Our clinics fit adults who have lost the right hand below the elbow, and few hands on offer can be repaired on site.
We want a medium right myoelectric prosthetic hand with its forearm socket, about 150 a year. It is a premium product, but each failed finger must not mean a new hand.

1. Size: no more than 215 mm from the wrist end to the middle fingertip, and 95 mm across the palm.
2. Mass: 970 g with socket and battery.
3. Grips: a bank card by its long edges (54 mm apart) and a jar of 80 mm. The thumb must work against the index, against two fingers, and against the side of the index.
4. Force and speed: the thumb presses with at least 20 N. One fingertip lifts 1.2 kg anywhere in its travel. The fingers shut within 1.25 s.
5. A grip must hold with the current off. A knock on the back of a finger must fold it, not break it.
6. Loads: 152 N carried on the four fingers; 32 N bending a fingertip back; 44 N sideways on a finger or thumb tip; 40 N bending the thumb back; 500 N pushed along the forearm.
7. Wrist: the wearer's other hand sets its bend, at least 35 degrees each way, in steps of 25 or less. It must then hold the carried load.
8. It mates with our 50 mm quick-release wrist (four M3 on a 34 mm circle, four-way slip ring for 8 A) and our electrodes (27 x 18 x 10 mm), and runs on 7.4 V.
9. The limb's shape comes from a scan. It ends about 130 mm short of the wrist joint.
10. Daily wear under a sleeve, with sweat and dust. No washing.
11. A technician must be able to change a finger with hand tools.
12. The maker is a small prosthetics workshop. It has no budget for injection moulds, and one technician assembles at a bench.

The designer's answer:

**What the loads come to**

I start with the carried load, because it runs through everything. It hangs about 105 mm ahead of the wrist joint, so 152 N x 105 mm gives 16 N m on the wrist. The fingertip comes next. I want two moving links per finger, the second coupled to the first, so a force at the pad works against both joints. With 32 mm between joints, 38 mm from the second joint to the pad and a coupling ratio near 1.15, each newton at the pad asks 70 + 1.15 x 38 = 114 N mm at the knuckle. Lifting 1.2 kg then takes 1.3 N m, and holding 32 N takes 3.6 N m.

**Where five motors can go**

Motors in the forearm would leave the hand light, but their lines would have to cross a wrist that turns and comes off. Motors in the fingers don't fit: a 12 mm gearmotor with encoder is 33 mm long, and the first link has 32 mm between its axes. So the four finger drives lie in the palm, in line behind their knuckles. The little finger's motor, the rearmost, ends about 7 mm ahead of the wrist's axis.

Each motor turns an M4 x 0.7 lead screw. Its lead angle is 3.6 degrees, so it holds a grip without current or brake once thread friction exceeds 0.055. Greased steel in bronze should have about 0.10. The price is efficiency, which I take as 35 per cent.

A rigid rod from nut to finger would pass every knock straight into the screw. I use a tendon, which only pulls, so a struck finger folds and the line goes slack. The finger needs about 26 mm of line. A nut pulling directly would need 26 mm of travel plus its own 6 mm, and there are only 21 mm between the channel's end and the nut's stop. So the line runs round a sheave on each side of the nut and moves twice as far: the nut travels 13 mm.

At 1.4 A the motor gives 78 mN m, and the nut pulls 2π x 0.35 x 0.078 / 0.0007 = 245 N. About 119 N reaches the finger. The lever is 9 mm open, 14 mm on a card and 22 mm shut, which makes 1.1, 1.65 and 2.6 N m. At 1,010 rpm the nut covers its travel in 13 / 11.8 = 1.1 s.

Something has to open the finger again. An elastic cord over the knuckle, on a 9 mm lever, gives only 9 to 22 N mm, and the finger's weight alone asks about 8, which leaves next to nothing for friction. I keep the cord and add a compression spring inside the first link, 9 N open and 22 N shut. It sits round the crossed rod that bends the end link. With 32 N on a straight finger that rod carries 32 x 38 / 3.4 = 360 N, or 120 MPa in its 2 x 1.5 mm neck, so I cut it from hard stainless strip.

**A thumb with no room behind it**

The fingers' screw and motor in line would reach about 80 mm behind the thumb's root, past the wrist's axis. I lay a flat gearmotor beside the screw and join them with 19 and 23 teeth. The nut pulls about 410 N through two lines on a crank pin 8 mm from the root joint. The lever never falls below 6.7 mm, so the joint has at least 2.7 N m.

A sixth motor could swing the thumb between its three places, but mass is already the hardest target. The wearer's other hand swings it instead, and a sprung pawl drops into a notch for each place. A load of 44 N across the open tip is 4.1 N m, or 300 N on the tooth at about 13.5 mm. Pawl and quadrant are therefore 3 mm hard strip. A pin in a curved slot ends the swing 0.8 degrees past each end notch, so the pawl always reaches them.

**A wrist that locks**

A friction brake of 13 mm radius would have to resist 1,230 N at its rim, which at a friction of 0.15 means 8 kN of clamping. A 1.5 mm blade in notches does it with a small spring. Five notches, 20 degrees apart, give 45 degrees toward the palm and 35 back. A push button through one hollow axle lifts the blade at any angle, and so does a knob under the heel. Two ball plungers hold the unlocked hand at 0.45 N m against the 0.33 of its weight, so one hand is enough to set it.

**Frame, skin and socket**

A milled 7075 chassis carries the drives on three keels and two legs. At the front yoke screws the legs have 2 x 10.6 x 8² / 6 = 226 mm³, so the carry puts 71 MPa there. I estimate up to 190 MPa at the worst spot elsewhere, still to be tested.

Shells, end links and both sockets are sintered PA12. At 150 a year, with a limb shape that changes each time, no mould would pay. The back and palm shells are mostly 1.8 mm thick and lacquered; the inner socket stays bare against the skin. First links are investment cast in titanium, because each has a sculpted outside and a tunnel for rod and spring; their pivots are reamed in line. In stainless steel the five would weigh 177 g, in titanium they weigh 100, and the higher price buys those 77 g. Drive housings, finger bases and the thumb's frame are milled from 7075. Tip pads, palm pad and gaiter are compression moulded in NBR, with simple tools. The knuckles get flanged composite bushes, since no ball bearing of that size takes the load.

The battery lies between the limb's end and the wrist. A pack of 2,200 mAh would weigh 84 g, and even with titanium links the hand would come to about 1,000 g. So I take 1,000 mAh in 36 x 40 x 20 mm, with cells that can give 8 A. I reckon 34 g for the cells and 10 g for case and protection board. The inner socket hangs on the elbow by two wings and has a flange on which the outer socket's rim bears. Its four screws then carry only the pull.

**Wires across two joints**

Only supply, ground and two electrode signals cross the wrist. They pass through a 10 mm hole on the forearm's centre line, gripped by a bush on one side and tied to the chassis on the other. Five motors at their limits draw at most 4 x 1.4 + 1.6 = 7.2 A, inside the slip ring's 8 A. The thumb's leads run close to its swing axis. The fingers carry no wires.

**Building and mending it**

Each finger and drive is built on the bench, and both are screwed to the chassis. Wrist, board, palm shell and thumb follow, then the back shell with its cords. To change a finger, the technician peels the palm pad, unties the cords at the cuff, takes off the back shell, cuts that finger's tendon, a loop that must be spliced anew, and removes one M3 screw.

**Check against the brief**

- Size: met across the palm, with 84 mm. The length is open: 39 + 96 + 32 + 46.5 = 213.5 mm from the wrist plate's rear face, but 216.5 mm from the cuff's edge, 1.5 too many. Unless you count from the plate, the wrist fork and the cuff must each be 1.5 mm shorter, because the coupling's flange ends level with the cuff.
- Mass: not shown until the hand is weighed. With steel first links and a 2,200 mAh pack the hand would weigh 1,080 g, about 110 g over. Titanium takes off 77 g, the smaller pack 40 and its shorter rails 3, which leaves 960 g, only 10 under the limit. My 34 g is optimistic for 7.4 Wh of cells that give 8 A, so I need a real pack's weight. If it uses up the 10 g, the outer socket's 2.5 mm wall must get thinner. The pack lasts less than half as long on a charge, and whether that is enough for a day's wear is to be tested.
- Grips: met. From the card's 54 mm, a finger opens 30 degrees further and takes the gap past 100 mm. The thumb has its three places.
- Thumb force: met by calculation. The pad's lever is 28 + 35 + 1.24 x 35 = 106 mm, and 2.7 N m / 106 mm is about 25 N at the weakest point, against 20.
- Lifting 1.2 kg on one fingertip: missed when wide open, where 1.1 N m stands against 1.3. It is met on a card and beyond, for short lifts. A finger that lifts alone must be allowed 1.9 A, which gives 119 N x 9 mm x 1.9 / 1.4 = 1.45 N m; that needs motor sockets on the board for more than their present 1.5 A, and a test of both gearhead and lift, since this is under a tenth above the 1.34 N m asked and the screw's efficiency is my guess.
- Shutting time: met by calculation, 1.1 s with nothing in the hand.
- Holding without current: to be tested with the chosen grease.
- Knocks: the finger folds freely; to be tested.
- 152 N carried: to be tested on the whole chassis.
- 32 N on a fingertip: worst when open, 3.6 N m / 9 mm = 400 N on two strands that break at 450 N each. The nut and its thrust bearing then hold 800 N. Splices and bearing are to be tested.
- 40 N on the thumb: 4.2 N m / 6.7 mm = 630 N on two lines of 1,100 N each; to be tested.
- 44 N sideways: to be tested. I estimate 640 MPa at the root of the thumb's pawl, which is a thin margin.
- 500 N push: 7 MPa in the wrist bushes and 0.8 MPa on the socket's flange; the whole path is to be tested.
- Wrist: range and steps met, 45 degrees toward the palm and 35 back in steps of 20. Holding the load is to be tested.
- Interfaces and voltage: met, with four M3 on a 34 mm circle, pockets for electrodes of 27 x 18 x 10 mm, and a 7.4 V pack.
- Limb: the inner socket's room ends 126 mm from the wrist joint, 4 mm past the limb. The model takes in no scan yet; each wearer's must shape the socket before it is made.
- Sweat and dust: to be tested. The joints have grease but no seals.
- Finger change: met with hand tools, though the cord and tendon make it slow.
- Tooling: met, with no injection moulds, if the castings' patterns are printed. Cost: not costed. Assembly by one technician: to be tried on the first hand.

Three wear points worry me: the rods on their hardened pins, the cords in the studs' flared holes, and the return springs, which have only 0.2 mm on each side in their tunnels of titanium, a metal that galls easily. A finger must be cycled before release to show how long they last.

The model that follows still has the 1.5 A motor sockets and the 1.4 A limit. The stronger lift must be in it before I release the hand, because without it a wide-open finger misses your 1.2 kg.

design.py (build123d, millimetres) builds the pieces and their assembly, and ends with product, the parts list, where each made piece names the folder of its shop programs. Part 1 of 4:

FILE: design.py
"""Myoelectric prosthetic hand, right, medium, on its forearm socket, pinching a bank card.

Each digit has a gearmotor and a lead screw. The nut withdraws and pulls the first link down by a tendon, and a crossed rod
bends the end link with it. A spring opens the digit, with an elastic cord that runs from the anchor on the cuff, across the
wrist and through a stud over the knuckle to each finger's back. Thumb swing and wrist are set by hand.
In every frame X runs toward the fingertips and Z out of the back; in the hand's, Y points to the thumb side.
"""

import cmath
import math
from bisect import bisect
from collections import namedtuple
from functools import cache, partial
from itertools import accumulate

from build123d import *


X, Y, Z = Vector(1, 0, 0), Vector(0, 1, 0), Vector(0, 0, 1)
FAR = 60  # past any skin
LEAD_IN, PRINT_PLAY = 0.3, 0.25

# A machined hole. kind: drill, flat, ream, tap or chamfer; sink: a countersink's diameter; blind: the drill goes on below tap or reamer.
Bore = namedtuple("Bore", "at along d depth kind sink blind", defaults=("drill", 0, False))
PITCH = {1.6: 0.35, 2: 0.4, 2.5: 0.45, 3: 0.5, 4: 0.7, 10: 1}
CLEAR = {1.6: 1.8, 2: 2.4, 2.5: 2.9, 3: 3.4, 4: 4.5}
SINK = {1.6: 3, 3: 6.72, 4: 8.96}  # heads of ISO 7046 and ISO 10642
TAP_RUNOUT, DRILL_POINT, REAM_STOCK, REAM_RUNOUT = 2.5, 0.3, 0.2, 0.6  # in pitches, in diameters, then mm


def polar(radius, angle):
    return radius * math.cos(math.radians(angle)), radius * math.sin(math.radians(angle))


# ---- Pose ----
WRIST_HEIGHT, ARM_RISE, ARM_ROLL, WRIST_SET = 171.6, 35, 12, 5
CARD_SIZE, CARD_CORNER = (85.6, 54, 0.76), 3.2  # ISO/IEC 7810 ID-1
CHIP_AT, CHIP_SIZE = (-28.4, 4.5), (11, 8.3, 0.3)
CARD_AT, CARD_LEAN = (-131.5, -45, WRIST_HEIGHT + 21.6), 6
AHEAD = {"middle": 2, "little": 2}

# ---- Digits: knuckle along and across the hand, fan angle ----
FINGERS = {"index": (94, 30, 6), "middle": (96, 10, 2), "ring": (94, -10, -2), "little": (88, -29.5, -6)}
KNUCKLE_HEIGHT, FIRST_LENGTH = 8.5, 32
FINGER_FLEXION, FINGER_TRAVEL, OVERSTRETCH = 22, 90, 8  # an open finger follows the rise of the back; shut, it meets the palm
THUMB_ROOT, THUMB_DIP = (54, 26, -43), 28  # the drive's axis dips toward the root joint
THUMB_OPEN, THUMB_FLEXION, THUMB_TRAVEL, THUMB_LENGTH = 35, 15, 60, 28
SWING_Y, SWING_Z, SWING_TRIPOD, SWING_TRAVEL = 34, -14.5, -10, 68  # locked against two fingers, against the index, or beside the hand

# ---- Skins: rows of x, y0, y1, z0, z1, fullness, height of the widest line ----
HAND_ROWS = [
    (-19, -29, 29, -19, 21, 3, 0), (0, -30.5, 30.5, -22, 22.5, 3, 0), (10, -32.5, 34, -25, 22, (3.2, 3), 2),
    (20, -35.5, 38.5, -26.5, 20.5, (3.2, 3), 4), (32, -37.5, 41.5, -27, 19.5, (3.2, 3), 4), (44, -39, 42, -26, 19.2, (3.2, 3), 4),
    (52, -40, 42, -24, 19.4, (3.2, 3), 4), (60, -41, 42, -20.5, 20.2, (3.1, 3), 4), (70, -41.5, 42, -17, 23, (2.9, 3), 4),
    (80, -42, 42, -14, 25.5, (2.8, 3), 4), (90, -42, 42, -12, 26.6, (2.8, 3), 4), (102, -41.5, 41.5, -11, 26.4, (2.8, 3), 4)]
MOUND_ROWS = [
    (0, 18, 30, -26, -14, 2.2, -20), (10, 14, 35.5, -34, -11, 2.2, -22), (20, 12, 39.5, -41, -9, 2.2, -24), (30, 11, 41, -46.5, -9, 2.2, -26),
    (38, 10.5, 41, -49.7, -9, 2.2, -26), (46, 10, 40.3, -52.3, -7, (2.4, 2.3), -24), (54, 9.5, 39.6, -54, -6, (2.6, 2.4), -21), (70, 9.5, 38, -55, -6, (2.6, 2.4), -20)]
FIRST_ROWS = [(-8, -8.5, 8.5, -8, 8.3, 3, 0), (9, -8.5, 8.5, -8.3, 8.2, 3, 0), (18, -8.2, 8.2, -7.5, 7.6, 3, 0), (27, -8.2, 8.2, -7.2, 8, 3, 0), (39, -8.2, 8.2, -7, 8.3, 3, 0)]
END_ROWS = [
    (-7.2, -8, 8, -7.4, 7, 3, 0), (9, -8, 8, -6.5, 6.8, 2.8, 0), (20, -7.5, 7.5, -4.8, 7.2, 2.6, 1), (27, -7.2, 7.2, -4.8, 6.6, 2.4, 1),
    (34, -7.2, 7.2, -6.6, 5.5, 2.3, -0.5), (38, -6.8, 6.8, -6.4, 4, 2.2, -1), (46.5, -5.2, 5.2, -5.1, 1.9, 2.2, -1.7)]
LITTLE_ROWS = [
    (-7.2, -8, 8, -7.4, 7, 3, 0), (9, -7.8, 7.8, -6.3, 6.8, 2.8, 0), (14, -7.5, 7.5, -5, 7, 2.6, 1), (19, -7.2, 7.2, -4.8, 6.6, 2.4, 1),
    (26, -7.2, 7.2, -6.6, 5.5, 2.3, -0.5), (30, -6.8, 6.8, -6.4, 4, 2.2, -1), (38.5, -5.2, 5.2, -5.1, 1.9, 2.2, -1.7)]
THUMB_FIRST_ROWS = [(-6, -8.5, 8.5, -10, 8, 3, 0), (8, -8.5, 8.5, -9.5, 7.7, 3, 0), (17, -8.5, 8.5, -8.8, 7.6, 3, 0), (24, -8.5, 8.5, -7.6, 8, 3, 0), (35, -8.5, 8.5, -7, 8.2, 3, 0)]
THUMB_END_ROWS = [
    (-7.2, -8.5, 8.5, -7.3, 7.4, 3, 0), (8, -8.7, 8.7, -6.6, 7.8, 3, 0), (20, -9, 9, -5.8, 7.8, 2.8, 0), (27, -9, 9, -6.6, 7.2, 2.5, 0),
    (35, -8.6, 8.6, -7.7, 4.7, 2.3, -1.5), (39, -7.8, 7.8, -7.4, 3, 2.2, -2.5), (48, -6.8, 6.8, -6.8, 1.6, 2.2, -3)]
CUFF_ROWS = [(-42, -30, 30, -27.5, 26.5, 2.3, 0), (-37, -30, 30, -26, 26.5, 2.3, 0), (-26, -30.5, 30.5, -19, 26.5, (2.4, 2.6), 0), (-6, -31, 31, -17, 26.5, (2.5, 2.8), 0)]
ANCHOR_ROWS = [(-41.5, -9, 9, 23, 32, 2.6, 26), (-30, -9.5, 9.5, 23, 33.5, 2.6, 26), (-11, -9.5, 9.5, 23, 35, 2.6, 27)]
GAITER_ROWS = [(-34, -27.5, 27.5, -17, 17, 2.6, 0), (-24, -27.5, 27.5, -16.2, 17, 2.6, 0), (-11, -27.5, 27.5, -17.5, 17, 2.6, 0)]
SOCKET_ROWS = [(-210, -42, 42, -50, 34, 2.2, -8), (-170, -40, 40, -48, 33, 2.2, -7), (-120, -35, 35, -41.5, 31, 2.2, -4), (-70, -31, 31, -30.5, 27.5, 2.3, -1), (-42.6, -30, 30, -27.5, 27, 2.3, 0)]
LINER_ROWS = [
    (-266, -34.5, 34.5, -50, 36, 2.6, -6), (-256, -31, 31, -50, 36, 2.6, -6), (-238, -38.5, 38.5, -51, 36, 2.4, -7), (-224, -39.5, 39.5, -50.5, 34.5, 2.3, -8),
    (-212, -39, 39, -47, 30, 2.2, -8), (-195, -35, 35, -42, 26, 2.2, -8), (-172, -31, 31, -35, 21, 2.2, -7), (-150, -29, 29, -33, 20, 2.2, -7), (-123.9, -27, 27, -32, 19, 2.2, -6)]

# ---- Hand shells ----
WALL, SEAM, SPLIT_Z, EAR_R, HOOD_R = 1.8, 0.1, -4.5, 10.5, 17
HAND_SIDE = [(-16, -5.8), (-8.5, -29), (70, -29), (78.5, -13.5), (82, -8.5), (83.3, 2), (85, 8), (93.5, 16), (99.8, 25), (99.8, 30), (11, 30), (3.5, 16.6)]
BEAD_SIDE, BEAD_W, BEAD_PROUD = [(-12.1, -9), (-6.7, -26)], 3.8, 0.7  # runs from the lock's knob along the palm's rear edge
FINGER_WINDOW, KNUCKLE_ROOM, KNUCKLE_PLAY = ((78, 105), (SPLIT_Z - 0.3, 17.9)), 9, 0.35
BROW_RELIEF_FROM, BROW_RELIEF_R = 3.5, 6  # along the open little finger, whose knuckle lies far back under the ridge
FORK_WINDOW = ((-20, -5.3), (-12.4, 12.4), (-15, 19))
HOOD_SHOULDER = (16, 0.2)  # the wrist's hood falls away on each side from here, at this slope
MOUNT_WINDOW = ((23, 53.8), (25.5, 37.5), (-30, -3))
PAD_PLAN, PAD_CORNER, PAD_SUNK, PAD_PROUD, PAD_TOP = [(50, -35), (50, 4), (58.5, 9), (58.5, 29.5), (70, 34.3), (92, 37.7), (92, -35)], 4, 0.8, 0.3, -7.3
PAD_SLOT, TENDON_SLOT = ((53.5, 62), (-1.5, 1.5)), (6.4, (-11.2, -11.2, -11.2, -13.2))  # tendons: width and floors
SHELL_POSTS, POST_D, BOSS_D, WELL_D, POST_SEAT = [(70, 0), (70, -18.4)], 4.6, 6.6, 4.4, -10
HEEL_X, HEEL_SEAT = 1.5, -18.9
PIVOT_SEAT, PIVOT_WELL = 28.8, 6.8
SIDE_SCREW, SIDE_SCREW_GRIP = (-2.3, 8.2), 1.8  # beside the wrist's push button
STUD_D, STUD_X, STUD_ZS, STUD_SHANK, STUD_BORE = 3.6, (1.4, 5), (19.7, 21, 21, 19.7), (2.6, 3), 1  # over each knuckle, x from its axis, z in the hand's frame
STUD_GROOVES, STUD_GROOVE = (0.8, 2.1), (0.5, 0.3)  # from the tip; width and depth
INSERT = {2: 3, 3: 4}  # length by thread
BUTTON_AT, BUTTON_D, BUTTON_HOLE, BUTTON_SEAT, BUTTON_TOP, BUTTON_STEM = (45, -4), 14, 11, 18.3, 19.4, 14.8
CORD_D, CORD_HOLE, CORD_HAND, CORD_CUFF, CORD_DIP = 0.8, 1.4, (7, 22.8), (-12, 27.6), 22  # each pulls with 1 to 2.5 N; they dip into the hand at this angle
CORD_HAND_YS, CORD_CUFF_YS = (3.6, 1.2, -1.2, -3.6), (5.4, 2.9, -2.9, -5.4)
CORD_OUTLET = (2.6, 12)  # along the cords: their holes come out under the roof through a square face
CORD_GUIDE_ROWS = [(4, -7.5, 7.5, 20.7, 25, 3, 22), (12, -7.5, 7.5, 20.3, 23.6, 3, 21.2), (24, -6.5, 6.5, 18.6, 19.8, 3, 19.2)]
COMB_X, COMB_Z, COMB_YS = (33, 35), 16.8, (9, 3.5, -10.5, -14)  # leads the cords past button and bosses

# ---- Thumb mound ----
MOUND_WALL, MOUND_BLEND, MOUND_POLE = 1.2, 6, (33, 25, -8)  # the whole mound lies in sight of its pole
MOUND_REAR, MOUND_FRONT = (10.5, 10), (54.4, 5)  # each end, and how far its edge is rounded
PALM_STATIONS = [-19, -12, -6, -2, *range(1, 43, 2), *(43 + 1.25 * k for k in range(16)), 64, 67, 72, 78, 85]
PALM_TURNS = [*range(0, 96, 3), 97, 103, 112, 123, 135, 147, 158, 169, 180]  # round the palm, from the thumb side
DOOR_X, DOOR_TOP, DOOR_HEEL, DOOR_HUB, DOOR_STEP, DOOR_GAP = (7.5, 56.4), 6.4, 12, 7.8, 49.25, 0.4  # the mound swings out like a door; top and hub count from its axis
DOOR_PLAN, DOOR_CORNERS, DOOR_SINK, DOOR_SWEEP, SEAT_WALL = [(3, FAR), (3, 8), (63, 8), (63, FAR)], (20, 12), 1.6, (11, 18.5), 1.1  # in the tripod grip it moves into the palm
MOUND_MOUTH, MOUTH_R, MOUTH_W, MOUTH_RIM = [(41.5, -56), (62, -28), (70, -28), (70, -56)], 10.9, 2 * KNUCKLE_ROOM, 2.8
LEAD_X, LEAD_Y, LEAD_D, CLIP_Z, CLIP_LENGTH = 27.5, 35.8, 2.4, -30, 4  # the motor's leads
MOUND_SLOTS, MOUND_SLOT_Y, MOUND_SLOT_Z = [(LEAD_X - 3.5, LEAD_X + 3), (36.6, 44.4)], 38.4, (-12.5, -10.3)  # in its roof, for leads and hinge lug
QUADRANT_SLOT, QUADRANT_SLOT_END = 3.8, (19.8, -15.9)
DRAIN_AT, DRAIN_D = (36.7, 31, -46), 3.2
MOUND_SCREWS = [((-19.7, -13.6), 9.3, 20), ((-48.8, -4.4), 2.9, 6)]  # place in the thumb's frame, seat and length
MOUND_PEG_AT, MOUND_PEG_D = (-16, 2), 3

# ---- Links and their linkage ----
FORK, TONGUE, JOINT_R, HOOD_Z = 4.9, 4.7, 7.8, 6.5  # fork and tongue: half widths
FORK_FLOOR = [(8.9, -FAR), (8.9, -7.2), (7.7, -5.6), (7.7, FAR)]  # of the knuckle's fork, set back for the tendon
FINGER_CREASE, THUMB_CREASE = 37, 53  # the palm side of the middle joint is relieved beyond this angle
THUMB_LIP = 4.3  # the back of the thumb's end link ends bluntly this far from its joint
TUNNEL_W, TUNNEL_Z, ROD_WINDOW = 9.6, (-5.7, 6.4), (2.1, (-2.5, 4.5))
AXLE_D, AXLE_LENGTH, PIN_D, LONG_PIN, SHORT_PIN = 3, 16, 2, 14, 8
RUNNING, PRESS, LIGHT_PRESS, BOND = 0.03, 0.02, 0.01, 0.02  # pivots are pressed, lightly in aluminium, or float in grease, shut in at both ends; only stops and dowels take retaining compound
BASE_PIN, ROD_PIN, PIN_EAR_R = (5.5, 33), (5, -57), 2.4  # radius and angle
THUMB_CRANK, CRANK_LUG_R = (8, -95), 2.5
EYE_AT, EYE_R, EYE_W, EYE_D, EYE_MOUTH = (20.5, -9.1), 1.5, 2, 1.1, 1.6  # under a finger's first link, for its tendon
CORD_SLIT = 1.2  # over the rod's window: the cord's knot lies behind it
ROD_T, ROD_W, ROD_EYE_R, ROD_SLOT = 1.5, 2, 2.2, 1.7
WING_RISE, WING_T, WING_SPAN, SPIGOT_SPAN = 1.7, 1.5, 9, 7  # the spring's seat on the rod
JOINT_BUSH_D, JOINT_BUSH_W, PIN_ACCESS, PUNCH_ACCESS = 4.5, 3, 2.8, 1.6
TONGUE_R, TANG_END, TANG_W, TANG_Z, TONGUE_SAW_AT = 6.2, 16.5, 5, (-1, 4.2), (-11, -14)
TENDON_D, THUMB_TENDON_D, TENDON_Y = 0.5, 0.8, 3.6
SHEAVE_D, SHEAVE_W, SHEAVE_GROOVE = 5.6, 1.1, (1, 0.12)  # groove: across and deep
SPRING_D, SPRING_WIRE, SPRING_SEAT, SPRING_CUP = 9.2, 0.9, (8.9, 0.3), 1.5  # 9 N with the digit open; 22 N and 730 MPa shut
Link = namedtuple("Link", "rows length tendon_at crease nut_home wing_at wing_tilt coils spring_free pinned_at far_side")
FINGER_LINK = Link(FIRST_ROWS, FIRST_LENGTH, EYE_AT, FINGER_CREASE, nut_home=-14.9, wing_at=20.7, wing_tilt=16, coils=5.75, spring_free=21.8, pinned_at=FINGER_FLEXION, far_side=-1)
THUMB_LINK = Link(THUMB_FIRST_ROWS, THUMB_LENGTH, polar(*THUMB_CRANK), THUMB_CREASE, nut_home=-18, wing_at=17, wing_tilt=18.5, coils=4, spring_free=16, pinned_at=THUMB_FLEXION, far_side=1)
TIP_DOME, TIP_JOINT, LITTLE_SHORT, TIP_WALL, TIP_SEAM = (3.6, "dome"), 27, 8, 1.7, (1.2, 0.45)
NAIL_SIDE, NAIL_PROUD = [(28.5, 9), (28.5, 5.4), (31, 3.4), (38, 1.2), (40.3, 1.6), (41.8, 5)], 0.4
WRINKLE_X, WRINKLE_W, WRINKLE_ZS = 10.5, 1, {FINGER_CREASE: (2.5, FAR), THUMB_CREASE: (-FAR, 0)}  # on a finger's back, and on the thumb's palm side
GRIP_LAND, GRIP_LAND_W = [(9.5, -6), (9.5, -8.4), (22, -7.7), (22, -6)], 8  # a flat on the palm side of a finger's first link
THUMB_PAD_SIDE = [(30.5, 10), (27.2, -0.6), (17.5, -2.2), (12.5, -4.6), (12.5, -12), (55, -12), (55, 10)]

# ---- Finger base ----
BASE_W, BASE_R, BASE_TOP, TAIL_X, TAIL_Z = 8, 4.5, 5.5, -24, 1
ROD_SAW_D, ROD_SAW_AT = 40, (20.3, -3)  # the slitting saw's centre: radius and angle
KNUCKLE_BUSH_W, KNUCKLE_FLANGE = 4, (7, 0.75)  # a knuckle carries up to 1050 N, more than any ball bearing that fits it
HOME_PIN_X, HOME_PIN = -10.6, 12  # the nut meets it just past full opening
STOP_ANGLE, STOP_NOSE = OVERSTRETCH + 2, [(-0.3, 2), (0, 3.5), (0, 5)]  # a finger that is bent back lands on this nose with the floor of its fork; from that floor
TENDON_HOLE, BASE_CHIN = (-5.8, -5.6), [(-8.6, -BASE_R), (-7.2, -7.1), (-4.2, -7.1), (-1.2, -BASE_R)]

# ---- Finger drive: X from the knuckle, Z from the screw ----
HOUSING_X, HOUSING_W, HOUSING_Z, HOUSING_SCREWS = (-47.5, -13), 13, (-6.5, 8), (-20, -29.5)
CHANNEL_END, CHANNEL_W, CHANNEL_ROOF = -33, 8.5, 3.4
GUIDE_W, GUIDE_END, GUIDE_SAW_D = 2.55, -31.6, 50
NUT_SIZE, TRUNNION_D, TRUNNION_SPAN = (6, 6, 6.7), 2.5, 12.6
SCREW_D, SCREW_END, THRUST_SEAT, THRUST_D, THRUST_W = 4, -11.8, -34.5, 9, 4  # F4-9M
SCREW_LEAD = PITCH[SCREW_D]  # 3.6 degrees: it locks from a friction of 0.055; bare and greased in bronze it has 0.10 or more, and passes on 35 per cent
HUB_D, HUB_LENGTH, JOURNAL_LENGTH, HUB_WASHER = 8, 4.9, 5.5, (2.2, 0.5)  # the washer is chosen to leave the screw 0.1 of end play, half that of the gearhead's shaft
MOTOR_D, MOTOR_LENGTHS, NOSE_D, NOSE_LENGTH = 12, (11, 19, 3), 10, 3.5  # gearhead, motor, encoder
SHAFT_D, SHAFT_FLAT, SHAFT_LENGTH, GRUB_AT = 2, 0.75, 4, 2
CORNER_R, WIDE_CORNER_R = 1.6, 2.6  # left by end mills of 3 and 5

# ---- Chassis and board ----
DECK_Z, DECK_RELIEF, LEG_Z, HOUSING_SCREW_SEAT = (8, 11.5), 10.7, 5, 9.5
YOKE_X, CHEEK_Y, LEG_Y = (-9, 7.8), (12, 17.5), 25.5
LEG_PLAN = [(YOKE_X[0], LEG_Y), (YOKE_X[0], CHEEK_Y[0]), (19, CHEEK_Y[0])]
LEG_TOP, LEG_CREST, SLAB_END, MOTOR_PLAY = 13, (-3.4, 1.5, 10.5, 16.3), 27, 0.3
KEEL_Z, KEEL_RAMP, KEEL_W, KEEL_SPANS = 0, 14, 2, [(8, 76), (23, 67.3), (8, 55.5)]  # one in each gap between the drives
TIE_TONGUE, TIE_WAIST = [(19, 3), (6.5, 3), (6.5, -3), (19, -3)], (10.5, 2.3)  # for the wrist's leads
GUIDE_PLAY, RIB_Y, DECK_LEDGE = 0.03, (29.4, 38.6), 37  # two ribs keep the thumb's mount from turning; the outer one hangs on a ledge, below the shell's curve
DECK_PLAN = [*LEG_PLAN, *TIE_TONGUE, *((x, -y) for x, y in LEG_PLAN[::-1]), (21, -LEG_Y), (54, -35), (72.4, -36), (73.7, -22.5), (78.6, -16),
             (81, 3), (80.8, 16), (78.4, 34.8), (52, 34.8), (47, RIB_Y[1]), (31, RIB_Y[1]), (31, LEG_Y)]
AERIAL_WINDOW, AERIAL_CORNER = ((56, 66), (-22, -13)), 4
BOARD_PLAN, BOARD_T = [(20, -27.3), (28, -27.3), (32, -29), (54, -29), (54, -22), (65, -22), (65, 13.6), (70.5, 13.6), (70.5, 19), (29, 19), (29, 27.3), (20, 27.3)], 1
BOARD_SCREWS, BOARD_PAD_D, BOARD_RELIEF = [(33, -18), (47, -18), (47, 15.5), (67.8, 16.3)], 5, [((21.5, 54.7), (-40, 29)), ((45, 68.5), (-22.3, 13.8)), ((45, 65.3), (0, 21))]
FINGER_SOCKETS, THUMB_SOCKET = (22.4, 12.5, -12.5, -22.4), 36.5  # along the board's rear edge and its thumb edge

# ---- Thumb drive, in the thumb's frame, whose -Y is the hand's thumb side ----
FRAME_Y, EAR_HALF, EAR_X, LUG_X = (-8, 8), 2.7, (30, 49.4), (37, 44)  # ears and lug along the hand
THUMB_SCREW_Z, THUMB_CHANNEL_END, THUMB_THRUST_SEAT, THUMB_SCREW_END, TRUNNION_RUN = -8, -31.2, -33.5, -14.5, (-28.5, -16.5)
MOTOR_WALL, FRAME_FRONT, FRAME_TOP, FRAME_CHIN, GUSSET_X = (-38.5, -37), (-10.3, -7.3), 5.5, -13.8, -22
SCREW_BUSH_D, SCREW_BUSH_W, THUMB_JOURNAL = 5.5, 3, 7.5
BRACKET_X, BRACKET_Y, BRACKET_Z, BRACKET_ARM = (-44.6, -24), (6.8, 9.3), (-16.3, -11.3, -3), 2.5
BRACKET_SCREWS, BRACKET_TONGUE, BRACKET_PLAY = [(-31.2, -13.9), (-26.4, -13.9)], 5.5, 0.07
MODULE, PINION_TEETH, WHEEL_TEETH, BACKLASH, GEAR_X = 0.5, 19, 23, 0.05, (-41.3, -38.8)
THUMB_MOTOR_Z = THUMB_SCREW_Z + MODULE * (PINION_TEETH + WHEEL_TEETH) / 2
FLAT_MOTOR, FLAT_MOTOR_LENGTHS, FLAT_MOTOR_SCREWS, FLAT_MOTOR_BOSS = (12, 10), (9, 15, 1.8), (-4.5, 4.5), 4  # N20: gearbox, can, terminals
FLAT_SHAFT_D, FLAT_SHAFT_FLAT, FLAT_SHAFT_LENGTH, PINION_BORE, PINION_FLAT = 3, 1, 7, 3.04, 1.02
ENCODER_D, ENCODER_T = 7, 2
MOTOR_FLOOR = THUMB_MOTOR_Z - FLAT_MOTOR[1] / 2 - 0.2
LUG_R, LUG_ROOM, LUG_GAP, LUG_PLAY, LUG_BLEND, NECK_LIFT = 3.5, 3.7, 5.2, 0.05, 16, 2  # in degrees: where the neck leaves the lug, and how far it clears the frame
NECK_NOTCH, NECK_Y, NECK_TOP = (-1.2, 7.1), -6.5, (7.6, 12)  # the lug hangs on a swan neck, round the rim of the swung mound; from the swing's axis
SWING_SHAFT, SWING_SHAFT_X, KNOCK_OUT = 22, 31.5, 2  # the palm shell shuts the shaft in; a punch reaches it behind the rear ear
MOUNT_X, MOUNT_Y, MOUNT_STEP, MOUNT_SCREWS, MOUNT_RELIEF = (31, 49.5), (31.4, 37.1), -5, (34.5, 41.5), (45.5, 32.4)  # relieved beside the index drive
TIE_HOLE, TIE_D = (34, -2), 3
MAGNET_AT, MAGNET_SIZE, MAGNET_SEAT, SENSOR_AT, SENSOR_SIZE = (33.9, 30), (4, 2), 1, (33.8, 33), (4, 3, 1.4)  # 17, 11 and 0 mT at the sensor in the three notches

# ---- Swing lock: seen along the hand, from the swing's axis. 44 N across the open thumb's tip are 4.1 N m, and 640 MPa at the root of a tooth or land; a grip asks 0.65 ----
QUADRANT_T, QUADRANT_R, QUADRANT_HUB, QUADRANT_MARGIN, QUADRANT_NOTCH = 3, 14, 3.1, 8, (1.2, 1.1)  # margin in degrees; notch: width, depth
QUADRANT_SCREW, QUADRANT_DOWEL, LOCK_PIN_D, LOCK_PIN, LOCK_PIN_DEPTH = (0.75, 12), (0.75, 19.5), 2.5, 8, 4
QUADRANT_FACE, QUADRANT_HEEL = MOUNT_X[1] + QUADRANT_T, (QUADRANT_HUB, -5)
SWING_STOP_R, SWING_STOP_SLOT, SWING_OVERRUN = 8, 3, 0.8  # a pin in a curved slot ends the swing this many degrees past each end notch, so that the pawl always drops
PAWL_PIVOT, PAWL_EYE_R, PAWL_TOOTH, PAWL_ROOT_R, PAWL_LIFT = (-13.6, -9.1), 2.8, 1.12, 0.3, 10
PAWL_PLAN = [(-12, 1.6), (-17.3, 1.6), (-17.3, -8), (-18.8, -13), (-18.8, -18), (-17.2, -18), (-17.2, -13.6), (-14, -11.6), (-12, -8)]
RELEASE_AT, RELEASE_D, RELEASE_Y, RELEASE_WELL = (46, -36.7), 8.4, (12.6, 14.8), 2  # in the hand's frame, as are web, lug and guard
RELEASE_WEB, RELEASE_LUG = ((43, 52), (14.1, 16), (-34.4, -28.8)), ((47.3, 52), (14.1, 17.9), (-33.4, -28.8))
GUARD_Y, GUARD_D, GUARD_FLOOR, GUARD_MOUTH, RELEASE_DROP = 9, 13, 4.8, 16, 1.4  # the key lies 1.1 or more below the skin, and frees the thumb 1.6 further in
GUARD_AT = Vector(RELEASE_AT[0], GUARD_Y, RELEASE_AT[1] - RELEASE_DROP / 2)
PAWL_SPRING_D, PAWL_WIRE, PAWL_COILS, PAWL_SPRING_FREE, PAWL_SPRING_SEAT = 4, 0.5, 4, 7.5, RELEASE_Y[0] + 1
PAWL_SPRING_FITTED = round(THUMB_ROOT[1] - FRAME_Y[1] + RELEASE_WELL - PAWL_SPRING_SEAT, 1)

# ---- Wrist ----
WRIST_TRAVEL, LOCK_STEP, LOCK_ANGLE, LOCK_R, LOCK_SLOT, LOCK_LIFT = 40, 20, -110, 13, 1.6, 2.5  # 175 MPa in the teeth at 16 N m; the blade is clear of them after 1.6
BLADE_T, BLADE_EDGE, BLADE_END = 1.5, 11.4, 25  # the lock's lengths count from the wrist's axis
BLADE_STEPS = [((0, BLADE_EDGE), 5.8), ((BLADE_EDGE, 15.5), 17), ((15.5, 17.8), 6.6), ((17.8, BLADE_END), 1.8)]  # arch, wings, neck and tang, with their half widths
BLADE_WINDOW, BLADE_GUIDE_Y, BLADE_PLAY = 3.6, -4.05, 0.1  # the guide pin and the prongs let it cock by 0.8 degrees, and both wings still lift 0.6 clear
LOCK_SPRING_R, LOCK_SPRING_D, LOCK_WIRE, LOCK_COILS, LOCK_SPRING_FREE = (6.4, 14.4), 3.3, 0.4, 8, 10.6
LOCK_SLOT_END, LOCK_STOP_R, LOCK_WELL_R = BLADE_EDGE - 0.4, LOCK_SPRING_R[1] + PIN_D / 2, 19.5
KNOB_D, KNOB_AT, KNOB_BOW, KNOB_SPAN, KNOB_RIBS, KNOB_NOTCH_TOP = 6.6, (-8, -22), 32, 33, (9, 5.5, 0.55), -13.4  # ribs: count, degrees apart, radius
PUSH_D, PUSH_HEAD, PUSH_CONE, PUSH_TRAVEL, PUSH_CAP = 3, (5.8, 0.5), 3.5, 3.6, (9, 4.5, 3.2)  # cap: across, high, depth of its seat
PUSH_SLOPE = LOCK_LIFT / PUSH_TRAVEL
DETENT_D, DETENT_LENGTH, DETENT_BALL, DETENT_AT, DIMPLE_D = 4, 9, 2.5, (8.5, -125), 2  # the pair holds 0.45 N m, and the hand's weight asks 0.33
YOKE_FLOOR, YOKE_GROOVE, YOKE_FOOT, YOKE_HEEL, YOKE_SCREWS = -11.4, -LOCK_R - 0.4, -17.2, 4.55, (-6.2, 5.2)
YOKE_SIDE = [(YOKE_X[0], LEG_Z), (YOKE_X[0], -11.5), (-10.2, -14.8), (-6, YOKE_FOOT), (4.5, YOKE_FOOT), (YOKE_X[1], -6), (YOKE_X[1], LEG_Z)]
PRONG_Y, PRONG_R, FORK_FOOT, FORK_Z, NECK_Z = (5.9, 11.9), 6, -28, (-9, 9), -1
WRIST_AXLE_D, WRIST_AXLE_COLLAR, WRIST_AXLE_END, BUSH_D = 6, 7.5, 27.2, 8
PLATE_X, PLATE_D, LEAD_HOLE, FORK_SCREWS, CUFF_SCREWS = (-39, -35), 42, 10, [(8.9, 5), (-8.9, 5), (8.9, -5), (-8.9, -5)], (-16.5, 16.5)
COUPLING_PCD, COUPLING_FLANGE, COUPLING_SPIGOT, RING_D, RING_X = 34, (46, 3), (27, 14), 50, (-60, -42.3)  # quick-release wrist of 50
CUFF_WALL, BULKHEAD, LEAD_GRIP = 2, 2, 3.4
CUFF_SIDE = [(-11, 30), (-9.4, 14), (-16.1, 6.5), (-21.5, -6), (-24, -12), (-27, -22), (0, -22), (0, 30)]
ANCHOR_SEAT, ANCHOR_SCREWS, ANCHOR_SCREW_SEAT = 25.6, (-21, -29), 28.6
GAITER_WALL, GAITER_SIDE = 1.2, [(PLATE_X[1] + BULKHEAD, -3), (PLATE_X[1] + BULKHEAD, -25), (-11.8, -25), (-17.5, -3)]

# ---- Socket ----
SOCKET_WALL, LINER_WALL, LINER_DOME = 2.5, 2.2, (20, "dome")
LINER_SIDE = [(-217, FAR), (-217, 14), (-265, 14), (-265, -22), (-222, -32), (-222, -FAR), (0, -FAR), (0, FAR)]  # two wings close in by 7 a side behind the elbow's condyles
LINER_COLLARS, LINER_FLANGE, LINER_PLAY, LEAD_NOTCH = [(-210, -202), (-135, -132)], 4, 0.15, 13  # a push of 500 N puts 0.8 MPa on the flange
BATTERY_X, BATTERY_W, BATTERY_H, PACK_SOCKET_X, FOAM = (-120, -84), 40, 20, -114, 1.35  # foam of 2, squeezed by a third
PACK_CUSHION = (2.7, 30, 16)  # between pack and liner: foam of 4, squeezed by a third
ELECTRODE, ELECTRODE_X, ELECTRODE_ZS, ELECTRODE_PLUG_Z, CUSHION = (27, 18, 10), -157, (17, -30), 7, (20, 10, 2)  # the cushion is of 3, squeezed by a third
ELECTRODE_SOCKET, FUSE_D, FUSE_T = (6.2, 3.6, 3.5), 7.4, 3
LINER_SCREWS, LINER_BOSS_Y, LINER_SCREW_SEAT = [(-187, -1.5), (-187, -13.5)], 37.6, 39.8  # on each side; a pull of 152 N puts 13 MPa on each insert
RECEPTACLE_X, RECEPTACLE_SEAT, RECEPTACLE_D, RECEPTACLE_FLANGE, RECEPTACLE_DEPTH = -95, 27.4, 16, (20, 1.5), 8
RECEPTACLE_BOSS = (25, 2.5)  # across, and the ledge under the flange
RING_SOCKETS = {"supply": ("XT30 2", (0, 17.5), (10.4, 5.4, 6.2)), "signal": ("JST ZH 4", (13, 11.5), (7.7, 3.6, 3.5))}  # plug, y and z, mouth and depth


# ======== Sculpted bodies ========

def section(x, y0, y1, z0, z1, n, mid, slope, side):
    """The outline across X at x: y0 to y1 wide at height mid, z0 to z1 high. n: 2 an ellipse, 3 full, 6 nearly square; (above, below) if they differ. Both halves lean in from mid by slope, the draft."""
    y, half, edges = (y0 + y1) / 2, (y1 - y0) / 2, []
    for high, power in zip((z1 - mid, z0 - mid), n if isinstance(n, tuple) else (n, n)):
        if abs(high) < 1e-6:
            edges.append(Edge.make_line((x, y1, mid), (x, y0, mid)))
            continue
        lean = min(slope * abs(high), 0.6 * half)
        turns = [k * math.pi / 400 for k in range(401)]
        rise = [abs(math.sin(t)) ** (2 / power) if 0 < k < 400 else 0 for k, t in enumerate(turns)]
        fine = [Vector(x, y + (half - lean * r) * math.copysign(abs(math.cos(t)) ** (2 / power), math.cos(t)), mid + high * r) for t, r in zip(turns, rise)]
        run = [0, *accumulate((b - a).length for a, b in zip(fine, fine[1:]))]
        spots = [(bisect(run, s := run[-1] * k / 12) - 1, s) for k in range(1, 12)]
        points = [fine[0], *(fine[i] + (fine[i + 1] - fine[i]) * ((s - run[i]) / (run[i + 1] - run[i])) for i, s in spots), fine[-1]]
        ways = [Vector(0, -lean, way * high).normalized() * (run[-1] / 12) for way in (1, -1)]
        edges.append(Edge.make_spline(points, ways, parameters=list(range(13)), scale=False))
    return Wire([edges[side < 0], Edge.make_line((x, y0, mid), (x, y1, mid))] if side else edges)


def rounded(s, depth, how):
    """Rows that close the end s over depth: a "dome", a barrel about "y" or "z" (which narrows at its tip, for draft), or "flat" with an edge of that radius."""
    x, y0, y1, z0, z1, n, mid = s
    y, out = (y0 + y1) / 2, []
    for f in (0.12, 0.2, 0.3, 0.4, 0.5, 0.6, 0.7, 0.8, 0.87, 0.93, 0.97, 0.99, 1):
        fy, fz = {"dome": (f, f), "y": (1, f), "z": (f, 1 - (1 - f) ** 4 * 1.3), "flat": (1, 1)}[how]
        edge = abs(depth) * (1 - f) * (how == "flat")
        out.append((x + depth * (1 - math.sqrt(1 - f * f)), y + (y0 - y) * fy + edge, y + (y1 - y) * fy - edge, mid + (z0 - mid) * fz + edge, mid + (z1 - mid) * fz - edge, n, mid))
    return out


def even(rows):
    """Rows at even steps, on curves that pass through the given ones and never overshoot them: a loft through uneven sections bulges."""
    flat = [(*r[:5], *(r[5] if isinstance(r[5], tuple) else (r[5], r[5])), r[6]) for r in rows]
    steps = [math.hypot(b[0] - a[0], max(abs(v - u) for u, v in zip(a[1:5], b[1:5]))) for a, b in zip(flat, flat[1:])]
    rates = [[(v - u) / h for u, v in zip(a, b)] for a, b, h in zip(flat, flat[1:], steps)]
    slopes = [rates[0], *([2 * p * q / (p + q) if p * q > 0 else 0 for p, q in zip(a, b)] for a, b in zip(rates, rates[1:])), rates[-1]]
    out, count = [], min(max(round(sum(steps) / 15), 20), 40)
    for i in range(count):
        s, k = i * sum(steps) / (count - 1), 0
        while k < len(steps) - 1 and s > steps[k]:
            s, k = s - steps[k], k + 1
        t, h = s / steps[k], steps[k]
        r = [(1 + 2 * t) * (1 - t) ** 2 * a + t * (1 - t) ** 2 * h * p + t * t * (3 - 2 * t) * b + t * t * (t - 1) * h * q for a, b, p, q in zip(flat[k], flat[k + 1], slopes[k], slopes[k + 1])]
        out.append((*r[:5], (r[5], r[6]), r[7]))
    return out


def laid(rows, wall, start, end, past):
    rows = [(*r[:5], r[5] if len(r) > 5 else 2.5, r[6] if len(r) > 6 else (r[3] + r[4]) / 2) for r in rows]
    if wall:
        slope = lambda k, i: (rows[min(k + 1, len(rows) - 1)][i] - rows[max(k - 1, 0)][i]) / (rows[min(k + 1, len(rows) - 1)][0] - rows[max(k - 1, 0)][0])
        rows = [(r[0], *(r[i] + wall * math.hypot(1, slope(k, i)) * (1 if i % 2 else -1) for i in range(1, 5)), *r[5:]) for k, r in enumerate(rows)]
    for way, how in ((1, start), (-1, end)):
        first, rest = (rows[0], rows[1:]) if way > 0 else (rows[-1], rows[-2::-1])
        first = (first[0] + way * (wall if how else -past * bool(wall)), *first[1:])
        rows = ((rounded(first, way * max(how[0] - wall, 1), how[1]) if how else [first]) + rest)[::way]
    return even(rows)


def body(rows, wall=0.0, start=None, end=None):
    """A smooth solid along X through the rows; start and end close it. With wall: the room inside, which runs past an open end."""
    return Solid.make_loft([section(*row, 0, 0) for row in laid(rows, wall, start, end, 1.0)])


def row_at(rows, x):
    """The row between the given ones, on curves that never overshoot them."""
    flat = [(*r[:5], *(r[5] if isinstance(r[5], tuple) else (r[5], r[5])), r[6]) for r in rows]
    k = min(max(bisect([r[0] for r in flat], x) - 1, 0), len(flat) - 2)
    rates = [[(v - u) / (flat[i + 1][0] - flat[i][0]) for u, v in zip(flat[i], flat[i + 1])] for i in (max(k - 1, 0), k, min(k + 1, len(flat) - 2))]
    slopes = [[2 * p * q / (p + q) if p * q > 0 else 0 for p, q in zip(a, b)] for a, b in zip(rates, rates[1:])]
    h = flat[k + 1][0] - flat[k][0]
    t = min(max((x - flat[k][0]) / h, 0), 1)
    return [(1 + 2 * t) * (1 - t) ** 2 * a + t * (1 - t) ** 2 * h * p + t * t * (3 - 2 * t) * b + t * t * (t - 1) * h * q for a, b, p, q in zip(flat[k], flat[k + 1], *slopes)]


def height_over(rows, x, y, z):
    """How far a point lies outside the body through the rows."""
    def swell(row, y, z):
        _, y0, y1, z0, z1, above, below, mid = row
        high, n = (z1 - mid, above) if z > mid else (mid - z0, below)
        return (abs((2 * y - y0 - y1) / (y1 - y0)) ** n + abs((z - mid) / high) ** n) ** (1 / n)

    step, row = 0.01, row_at(rows, x)
    here = swell(row, y, z)
    return (here - 1) * step / math.hypot(swell(row_at(rows, x + step), y, z) - here, swell(row, y + step, z) - here, swell(row, y, z + step) - here)


def blend(a, b, reach):
    """The lesser of two heights, filleted where they come within reach of each other."""
    return min(a, b) - max(reach - abs(a - b), 0) ** 2 / (4 * reach)


def height_over_mound(x, y, z):
    depth = -height_over(MOUND_ROWS, x, y, z)
    return -blend(blend(depth, x - MOUND_REAR[0], MOUND_REAR[1]), MOUND_FRONT[0] - x, MOUND_FRONT[1])


def on_mound(point, wall):
    """Lifts a point of the palm away from the mound's pole, onto the mound or the fillet round its foot."""
    if height_over_mound(*point) + wall >= MOUND_BLEND:
        return point
    out, palm, low, high = (point - Vector(MOUND_POLE)).normalized(), height_over(HAND_ROWS, *point), 0, FAR / 1.5
    while high - low > 0.001:
        lift = (low + high) / 2
        at = tuple(point + out * lift)
        low, high = (lift, high) if blend(height_over(HAND_ROWS, *at) - palm, height_over_mound(*at) + wall, MOUND_BLEND) < 0 else (low, lift)
    return point + out * low


@cache
def palm_body(wall=0.0):
    """The hand with the thumb's mound, as one loft. With wall: the room inside."""
    sections = []
    for x in PALM_STATIONS:
        row, ahead = row_at(HAND_ROWS, x), row_at(HAND_ROWS, x + 1)
        y0, y1, z0, z1 = (row[i] + wall * math.hypot(1, ahead[i] - row[i]) * (1 if i % 2 else -1) for i in range(1, 5))
        above, below, mid = row[5:]
        rays = [polar(1, -turn) for turn in PALM_TURNS]
        rim = [(u / size, v / size) for u, v in rays for size in [(abs(u) ** below + abs(v) ** below) ** (1 / below)]]
        points = [on_mound(Vector(x, (y0 + y1 + u * (y1 - y0)) / 2, mid + v * (mid - z0)), wall) for u, v in rim]
        rise = Z * math.radians(mid - z0)
        back = section(x, y0, y1, z0, z1, (above, below), mid, 0, 0).edges().sort_by(Axis.Z)[-1]
        sections.append(Wire([back, Edge.make_spline(points[::-1], [-rise, rise], parameters=[180 - turn for turn in PALM_TURNS[::-1]], scale=False)]))
    return Solid.make_loft(sections)


# ======== Features, added to the part that is being built ========

def block(xs, ys, zs, mode=Mode.ADD):
    with Locations(tuple(sum(span) / 2 for span in (xs, ys, zs))):
        Box(*(abs(b - a) for a, b in (xs, ys, zs)), mode=mode)


def post(at, along, d, length, mode=Mode.ADD):
    with Locations(Plane(origin=at, z_dir=along)):
        Cylinder(d / 2, length, align=(Align.CENTER, Align.CENTER, Align.MIN), mode=mode)


def well(at, along, d, length):
    post(at, along, d, length, Mode.SUBTRACT)


def funnel(at, along, d, slope=0.5):
    with Locations(Plane(origin=at, z_dir=along)):
        Cone(d / 2, 0, d * slope, align=(Align.CENTER, Align.CENTER, Align.MIN), mode=Mode.SUBTRACT)


def drill(bores):
    for bore in bores:
        well(bore.at, bore.along, bore.d, bore.depth)
        if bore.blind:
            stock, runout = (PITCH[bore.d], TAP_RUNOUT * PITCH[bore.d]) if bore.kind == "tap" else (REAM_STOCK, REAM_RUNOUT) if bore.kind == "ream" else (0, 0)
            well(bore.at, bore.along, bore.d - stock, bore.depth + runout)
            funnel(Vector(bore.at) + bore.along * (bore.depth + runout), bore.along, bore.d - stock, DRILL_POINT)
        if bore.sink:
            funnel(bore.at, bore.along, bore.sink)


def insert_seat(at, along, thread):
    well(at, along, thread + 1, INSERT[thread])
    well(at, along, CLEAR[thread], INSERT[thread] + 1.1)


def turned(profile, mode=Mode.ADD):
    """Revolves (diameter, z) points about Z."""
    with BuildSketch(Plane.XZ) as half:
        Polygon(*[(d / 2, z) for d, z in profile], align=None)
    revolve(half.sketch, Axis.Z, mode=mode)


def side(y=0):
    """The plane of a side view at y: sketches are in x and z, and are extruded toward -Y."""
    return Plane.XZ.offset(-y)


def across(points, half_width, mode=Mode.ADD):
    with BuildSketch(side()) as outline:
        Polygon(*points, align=None)
    extrude(outline.sketch, half_width, both=True, mode=mode)


def panel(xs, ys, radius, mode=Mode.ADD):
    with Locations((sum(xs) / 2, sum(ys) / 2)):
        RectangleRounded(xs[1] - xs[0], ys[1] - ys[0], radius, mode=mode)


def round_corners(sketch, points, radius):
    fillet([sketch.vertices().sort_by_distance((*point, 0))[0] for point in points], radius)


def both(half):
    return -half, half


def about(middle, half):
    return middle - half, middle + half


def grown(span, by):
    return span[0] - by, span[1] + by


# ======== Frames and linkages ========

ARM = Pos(0, 0, WRIST_HEIGHT) * Rot(0, 0, 180) * Rot(0, -ARM_RISE, 0) * Rot(ARM_ROLL, 0, 0)
HAND = ARM * Rot(0, WRIST_SET, 0)
THUMB_IN_HAND = Pos(*THUMB_ROOT) * Rot(0, THUMB_DIP, 0) * Rot(180, 0, 0)
THUMB = HAND * THUMB_IN_HAND
CARD = Pos(*CARD_AT) * Rot(0, -CARD_LEAN, 0)
DRIVES_IN_HAND = [Pos(x, y, 0) * Rot(0, 0, fan) for x, y, fan in FINGERS.values()]
DRIVES = [HAND * drive for drive in DRIVES_IN_HAND]
ALONG_X = Location(Plane(origin=(0, 0, 0), x_dir=Y, z_dir=X))  # lays a turned piece along X
LOCK_WAY = X.rotate(Axis.Y, -LOCK_ANGLE)
LOCK_REAR, CHEEK_MID = LOCK_WAY.rotate(Axis.Y, 90), sum(CHEEK_Y) / 2


def spot(frame, *at):
    return (frame * Pos(*at)).position


def way(frame, direction):
    return spot(frame, *direction) - frame.position


def seat(frame, at, out):
    """The place of a fastener whose +Z points out."""
    return frame * Location(Plane(origin=at, z_dir=out))


def on_thumb(x, y, z):
    """A point of the hand in the thumb's frame."""
    return spot(THUMB_IN_HAND.inverse(), x, y, z)


def thumb_side(x, z):
    point = on_thumb(x, 0, z)
    return point.X, point.Z


def rod_length(first_length):
    return abs(first_length + complex(*polar(*ROD_PIN)) - complex(*polar(*BASE_PIN)))


def nut_stroke(link, angles, screw_z):
    """From the open to the shut digit. A finger's tendon goes from its base round the nut's sheaves, and so travels twice as far as the nut; the thumb's hangs on the nut."""
    def length(angle, nut_x):
        reach = complex(*link.tendon_at) * complex(*polar(1, angle)) - complex(nut_x, screw_z)
        return abs(reach) + (cmath.phase(reach) * SHEAVE_D / 2 - nut_x) * (link is FINGER_LINK)

    return next(k / 10 for k in range(10 * FAR) if length(angles[1], link.nut_home - k / 10) >= length(angles[0], link.nut_home))


Digit = namedtuple("Digit", "name carrier root first end rod nut stroke spring spring_length link flexion travel")

def digit(name, carrier, root, open_angle, flexion, travel, link, screw_z, overstretch=0):
    """Closes the rod's loop of a digit. Points of its side view are complex numbers, x + z j."""
    def frame(origin, toward):
        return root * Pos(origin.real, 0, origin.imag) * Rot(0, -math.degrees(cmath.phase(toward)), 0)

    first, length = complex(*polar(1, open_angle - flexion)), link.length
    joint, base_pin = length * first, complex(*polar(BASE_PIN[0], BASE_PIN[1] + open_angle))
    reach = base_pin - joint
    spread = math.acos((ROD_PIN[0] ** 2 + abs(reach) ** 2 - rod_length(length) ** 2) / (2 * ROD_PIN[0] * abs(reach)))
    rod_pin = joint + cmath.rect(ROD_PIN[0], cmath.phase(reach) + spread)
    end = (rod_pin - joint) / complex(*polar(*ROD_PIN))
    stroke = nut_stroke(link, (open_angle + overstretch, open_angle + overstretch - travel), screw_z)
    nut = complex(link.nut_home - stroke * (flexion + overstretch) / travel, screw_z)  # at the tendon's mean lever
    cup, wing = complex(*SPRING_SEAT) * first, base_pin + complex(link.wing_at, WING_RISE) * (rod_pin - base_pin) / rod_length(length)
    return Digit(name, carrier, root, frame(0j, first), frame(joint, end), frame(base_pin, rod_pin - base_pin), frame(nut, 1), stroke,
                 frame(wing, cup - wing), abs(wing - cup), link, flexion + overstretch, travel)


DIGITS = [digit(name, "hand", drive * Pos(0, 0, KNUCKLE_HEIGHT), 0, FINGER_FLEXION + AHEAD.get(name, 0), FINGER_TRAVEL, FINGER_LINK, -KNUCKLE_HEIGHT, OVERSTRETCH)
          for name, drive in zip(FINGERS, DRIVES)]
DIGITS.append(digit("thumb", "mound", THUMB, THUMB_OPEN, THUMB_FLEXION, THUMB_TRAVEL, THUMB_LINK, THUMB_SCREW_Z))


# ======== Links ========

def cross_bore(point, d, half_width, lead_in=LEAD_IN):
    """A reamed seat for a pin that comes in from one side."""
    return Bore((point[0], half_width, point[1]), -Y, d, 2 * half_width, "ream", lead_in and d + 2 * lead_in)


def twin_seat(d, half_width, point=(0, 0)):
    """A reamed seat with a lead-in on each side."""
    return [cross_bore(point, d, half_width), Bore((point[0], -half_width, point[1]), Y, d, LEAD_IN, "chamfer", d + 2 * LEAD_IN)]


def base_pin_seat(open_angle, hand):
    """The pin slips through the first cheek and the rod's eye, and is pressed dry into the second cheek."""
    x, z = polar(BASE_PIN[0], BASE_PIN[1] + open_angle)
    mouth = (x, hand * BASE_W / 2, z)
    return [Bore(mouth, -hand * Y, PIN_D - LIGHT_PRESS, BASE_W, "ream"), Bore(mouth, -hand * Y, PIN_D + LIGHT_PRESS, (BASE_W - ROD_SLOT) / 2, "ream", PIN_D + 2 * LEAD_IN)]


def tendon_eye(point, width):
    """Both mouths are flared, so that they do not cut the line."""
    return [Bore((point[0], hand * width / 2, point[1]), -hand * Y, EYE_D, depth, kind, EYE_MOUTH) for hand, depth, kind in ((1, width, "drill"), (-1, LEAD_IN, "chamfer"))]


def first_link_bores(link):
    """Two pivots, the tendon's eye or pin, a hole in the far cheek through which the rod is pinned to the base, and one in the near cheek for the punch that drives that pin out."""
    half, (x, z) = link.rows[0][2], polar(BASE_PIN[0], BASE_PIN[1] + link.pinned_at)
    return [*(cross_bore((at, 0), AXLE_D - PRESS, row[2] + LEAD_IN, lead_in=2 * LEAD_IN) for at, row in ((0, link.rows[0]), (link.length, link.rows[-1]))),
            tendon_eye(EYE_AT, EYE_W)[0]._replace(sink=0) if link is FINGER_LINK else cross_bore(link.tendon_at, PIN_D - PRESS, LONG_PIN / 2 + 4 * LEAD_IN, lead_in=5 * LEAD_IN),
            *(Bore((x, hand * half, z), -hand * Y, d, half - FORK) for hand, d in ((link.far_side, PIN_ACCESS), (-link.far_side, PUNCH_ACCESS)))]


def first_link_room(length):
    """Both forks, the tunnel for rod and spring, and the spring's cup, through whose floor the rod passes."""
    (seat_x, seat_z), (slot, slot_z) = SPRING_SEAT, ROD_WINDOW
    with BuildPart() as room:
        block((length - JOINT_R / 2, length + FAR), both(FORK), both(2 * JOINT_R))
        post((length, -FORK, 0), Y, 2 * JOINT_R, 2 * FORK)
        block((0, length), both(FAR), (HOOD_Z, FAR), Mode.SUBTRACT)  # a hood over the middle joint
        across([*FORK_FLOOR, (-FAR, FAR), (-FAR, -FAR)], FORK)
        with BuildSketch(Plane.YZ.offset(seat_x + SPRING_CUP)), Locations((0, sum(TUNNEL_Z) / 2)):
            SlotOverall(TUNNEL_Z[1] - TUNNEL_Z[0], TUNNEL_W, rotation=90)
        extrude(amount=length)
        post((seat_x, 0, seat_z), X, TUNNEL_W - 0.1, SPRING_CUP)
        with BuildSketch(Plane.YZ):
            panel(both(slot / 2), slot_z, 0.6)
        extrude(amount=seat_x)
        block((0, seat_x + SPRING_CUP), both(CORD_SLIT / 2), (0, TUNNEL_Z[1] - 0.1))
    return room.part


def knuckle_sweep(half, height=0):
    with BuildPart() as drum:
        post((0, -half, height), Y, 2 * half, 2 * half)
        fillet(drum.edges().filter_by(GeomType.CIRCLE), 0.4 * half)
    return drum.part


def knuckle_corners():
    """What is rounded off a finger's heel, which turns under the back shell."""
    with BuildPart() as corners:
        block((-FAR, 0), both(FAR), both(FAR))
        add(knuckle_sweep(KNUCKLE_ROOM - KNUCKLE_PLAY), mode=Mode.SUBTRACT)
    return corners.part


def first_link_outside(sizes):
    rows, length, tendon_at, crease, *_ = sizes
    with BuildPart() as link:
        add(body(rows, start=(-rows[0][0], "y"), end=(rows[-1][0] - length, "y")))
        if sizes is FINGER_LINK:
            add(knuckle_corners(), mode=Mode.SUBTRACT)
            across(GRIP_LAND, GRIP_LAND_W / 2)
        else:
            with BuildSketch(side()):  # lugs for the tendon's pin
                SlotCenterPoint(polar(THUMB_CRANK[0] - CRANK_LUG_R, THUMB_CRANK[1]), tendon_at, 2 * CRANK_LUG_R)
            extrude(amount=LONG_PIN / 2, both=True)
        with BuildSketch(side()), Locations((length, 0)):  # crease of the middle joint
            Polygon((0, 0), polar(FAR, 180 + crease), (0, -FAR), align=None)
            Circle(JOINT_R - 1.4, mode=Mode.SUBTRACT)
        extrude(amount=FAR, both=True, mode=Mode.SUBTRACT)
        if sizes is FINGER_LINK:
            with BuildSketch(side()):  # the tendon's eye
                SlotCenterPoint((EYE_AT[0] - 0.3, EYE_AT[1] + 1), EYE_AT, 2 * EYE_R)
            extrude(amount=EYE_W / 2, both=True)
            for mouth in tendon_eye(EYE_AT, EYE_W):
                funnel(mouth.at, mouth.along, mouth.sink)
    return link.part


def first_link(sizes):
    with BuildPart() as link:
        add(first_link_outside(sizes))
        add(first_link_room(sizes.length), mode=Mode.SUBTRACT)
        drill(first_link_bores(sizes))
    return link.part


def make_first_link():
    return first_link(FINGER_LINK)


def make_thumb_first_link():
    return first_link(THUMB_LINK)


TONGUE_BORES = [*twin_seat(JOINT_BUSH_D, TONGUE), cross_bore(polar(*ROD_PIN), PIN_D + RUNNING, TONGUE)]


def make_joint_tongue():
    """Carries both pivots of an end link, in which its tang is bonded. The rod's pin floats in it, between the first link's cheeks."""
    with BuildPart() as tongue:
        with BuildSketch(side()) as outline:
            Circle(TONGUE_R)
            panel((0, TANG_END), TANG_Z, 1)
            round_corners(outline, [(math.sqrt(TONGUE_R ** 2 - z ** 2), z) for z in TANG_Z], CORNER_R)
        extrude(amount=TANG_W / 2, both=True)
        with BuildSketch(side()):
            Circle(TONGUE_R)
            SlotCenterPoint(polar(ROD_PIN[0] / 2, ROD_PIN[1]), polar(*ROD_PIN), 2 * PIN_EAR_R)
        extrude(amount=TONGUE, both=True)
        well((TONGUE_SAW_AT[0], -ROD_SLOT / 2, TONGUE_SAW_AT[1]), Y, ROD_SAW_D, ROD_SLOT)
        drill(TONGUE_BORES)
    return tongue.part


def end_skin(rows, wall=0):
    return body(rows, wall, start=(-rows[0][0], "y"), end=TIP_DOME)


def tip_side(joint):
    return [(joint, -FAR), (joint + FAR, -FAR), (joint + FAR, FAR), (joint, FAR)]


def tip_core(rows):
    """The tapered spigot on which a pad is bonded."""
    root, tip = rows[3], rows[-1]
    return body([(root[0] - 3, root[1] + TIP_WALL, root[2] - TIP_WALL, root[3] + 1.2, root[4] - TIP_WALL, 2.4),
                 (tip[0] - 3, tip[1] + TIP_WALL, tip[2] - TIP_WALL, root[3] + 1.5, tip[4] - TIP_WALL, 2.2)], end=(3, "dome"))


def groove(rows, xs, zs=both(FAR)):
    """A shallow band round an end link."""
    with BuildPart() as band:
        block(xs, both(FAR), zs)
        add(body(rows, TIP_SEAM[1]), mode=Mode.SUBTRACT)
    return band.part


def end_link(rows, pad_side, crease=FINGER_CREASE):
    with BuildPart() as link:
        add(end_skin(rows))
        across(pad_side, FAR, Mode.SUBTRACT)
        if crease == FINGER_CREASE:
            add(groove(rows, about(pad_side[0][0], TIP_SEAM[0])), mode=Mode.SUBTRACT)  # the last joint is only sculpted
        add(groove(rows, about(WRINKLE_X, WRINKLE_W / 2), WRINKLE_ZS[crease]), mode=Mode.SUBTRACT)
        add(tip_core(rows))
        with BuildSketch(side()):  # room for the tongue and the first link's cheeks, and the crease
            Circle(JOINT_R)
            Polygon((0, 0), (0, -FAR), polar(FAR, -crease), align=None)
            if crease == THUMB_CREASE:
                Rectangle(THUMB_LIP, FAR, align=Align.MIN)
        extrude(amount=FAR, both=True, mode=Mode.SUBTRACT)
        block((0, TANG_END), both(TANG_W / 2 + PRINT_PLAY), grown(TANG_Z, PRINT_PLAY), Mode.SUBTRACT)
    return link.part


def nailed_skin():
    with BuildPart() as skin:
        add(end_skin(END_ROWS, -NAIL_PROUD))
        across(NAIL_SIDE, FAR, Mode.INTERSECT)
        add(end_skin(END_ROWS))
    return skin.part


def tip_pad(skin, rows, pad_side):
    with BuildPart() as pad:
        add(skin)
        across(pad_side, FAR, Mode.INTERSECT)
        add(tip_core(rows), mode=Mode.SUBTRACT)
    return pad.part


def make_end_link():
    return end_link(END_ROWS, tip_side(TIP_JOINT))


def make_little_end_link():
    return end_link(LITTLE_ROWS, tip_side(TIP_JOINT - LITTLE_SHORT))


def make_thumb_end_link():
    return end_link(THUMB_END_ROWS, THUMB_PAD_SIDE, THUMB_CREASE)


def make_tip_pad():
    return tip_pad(nailed_skin(), END_ROWS, tip_side(TIP_JOINT))


def make_thumb_pad():
    return tip_pad(end_skin(THUMB_END_ROWS), THUMB_END_ROWS, THUMB_PAD_SIDE)


# ======== Shells ========

def hand_side(inset):
    """The hand's outline from the side: round about the wrist's axis, drawn out to a ridge over the knuckles. The room inside is open toward the fingers."""
    with BuildSketch(side()) as outline:
        with BuildLine():
            Polyline(*HAND_SIDE)
            ThreePointArc(HAND_SIDE[-1], (-HOOD_R, 0), HAND_SIDE[0])
        make_face()
        if inset < WALL:
            round_corners(outline, HAND_SIDE[3:8], 8)
        if inset:
            offset(amount=-inset)
        if inset == WALL:
            panel(*FINGER_WINDOW, 0.5)
    return outline.sketch


def hood_shoulders(inset):
    """What is taken off the wrist's hood on each side of the cords."""
    (start, slope), (top, foot) = HOOD_SHOULDER, (Vector(*point) for point in HAND_SIDE[-2:])
    with BuildPart() as shoulders:
        with BuildSketch(Plane.YZ):
            Polygon((0, HOOD_R + start * slope - inset), *((y, z) for y, zs in ((FAR, 1), (-FAR, -1)) for z in (HOOD_R - (FAR - start) * slope - inset, FAR)[::zs]), align=None)
        extrude(amount=FAR, both=True)
        across([(top.X + inset, top.Y), (-FAR / 2, top.Y), (-FAR / 2, 2 * foot.Y - top.Y), (2 * foot.X - top.X + inset, 2 * foot.Y - top.Y)], FAR, Mode.INTERSECT)
    return shoulders.part
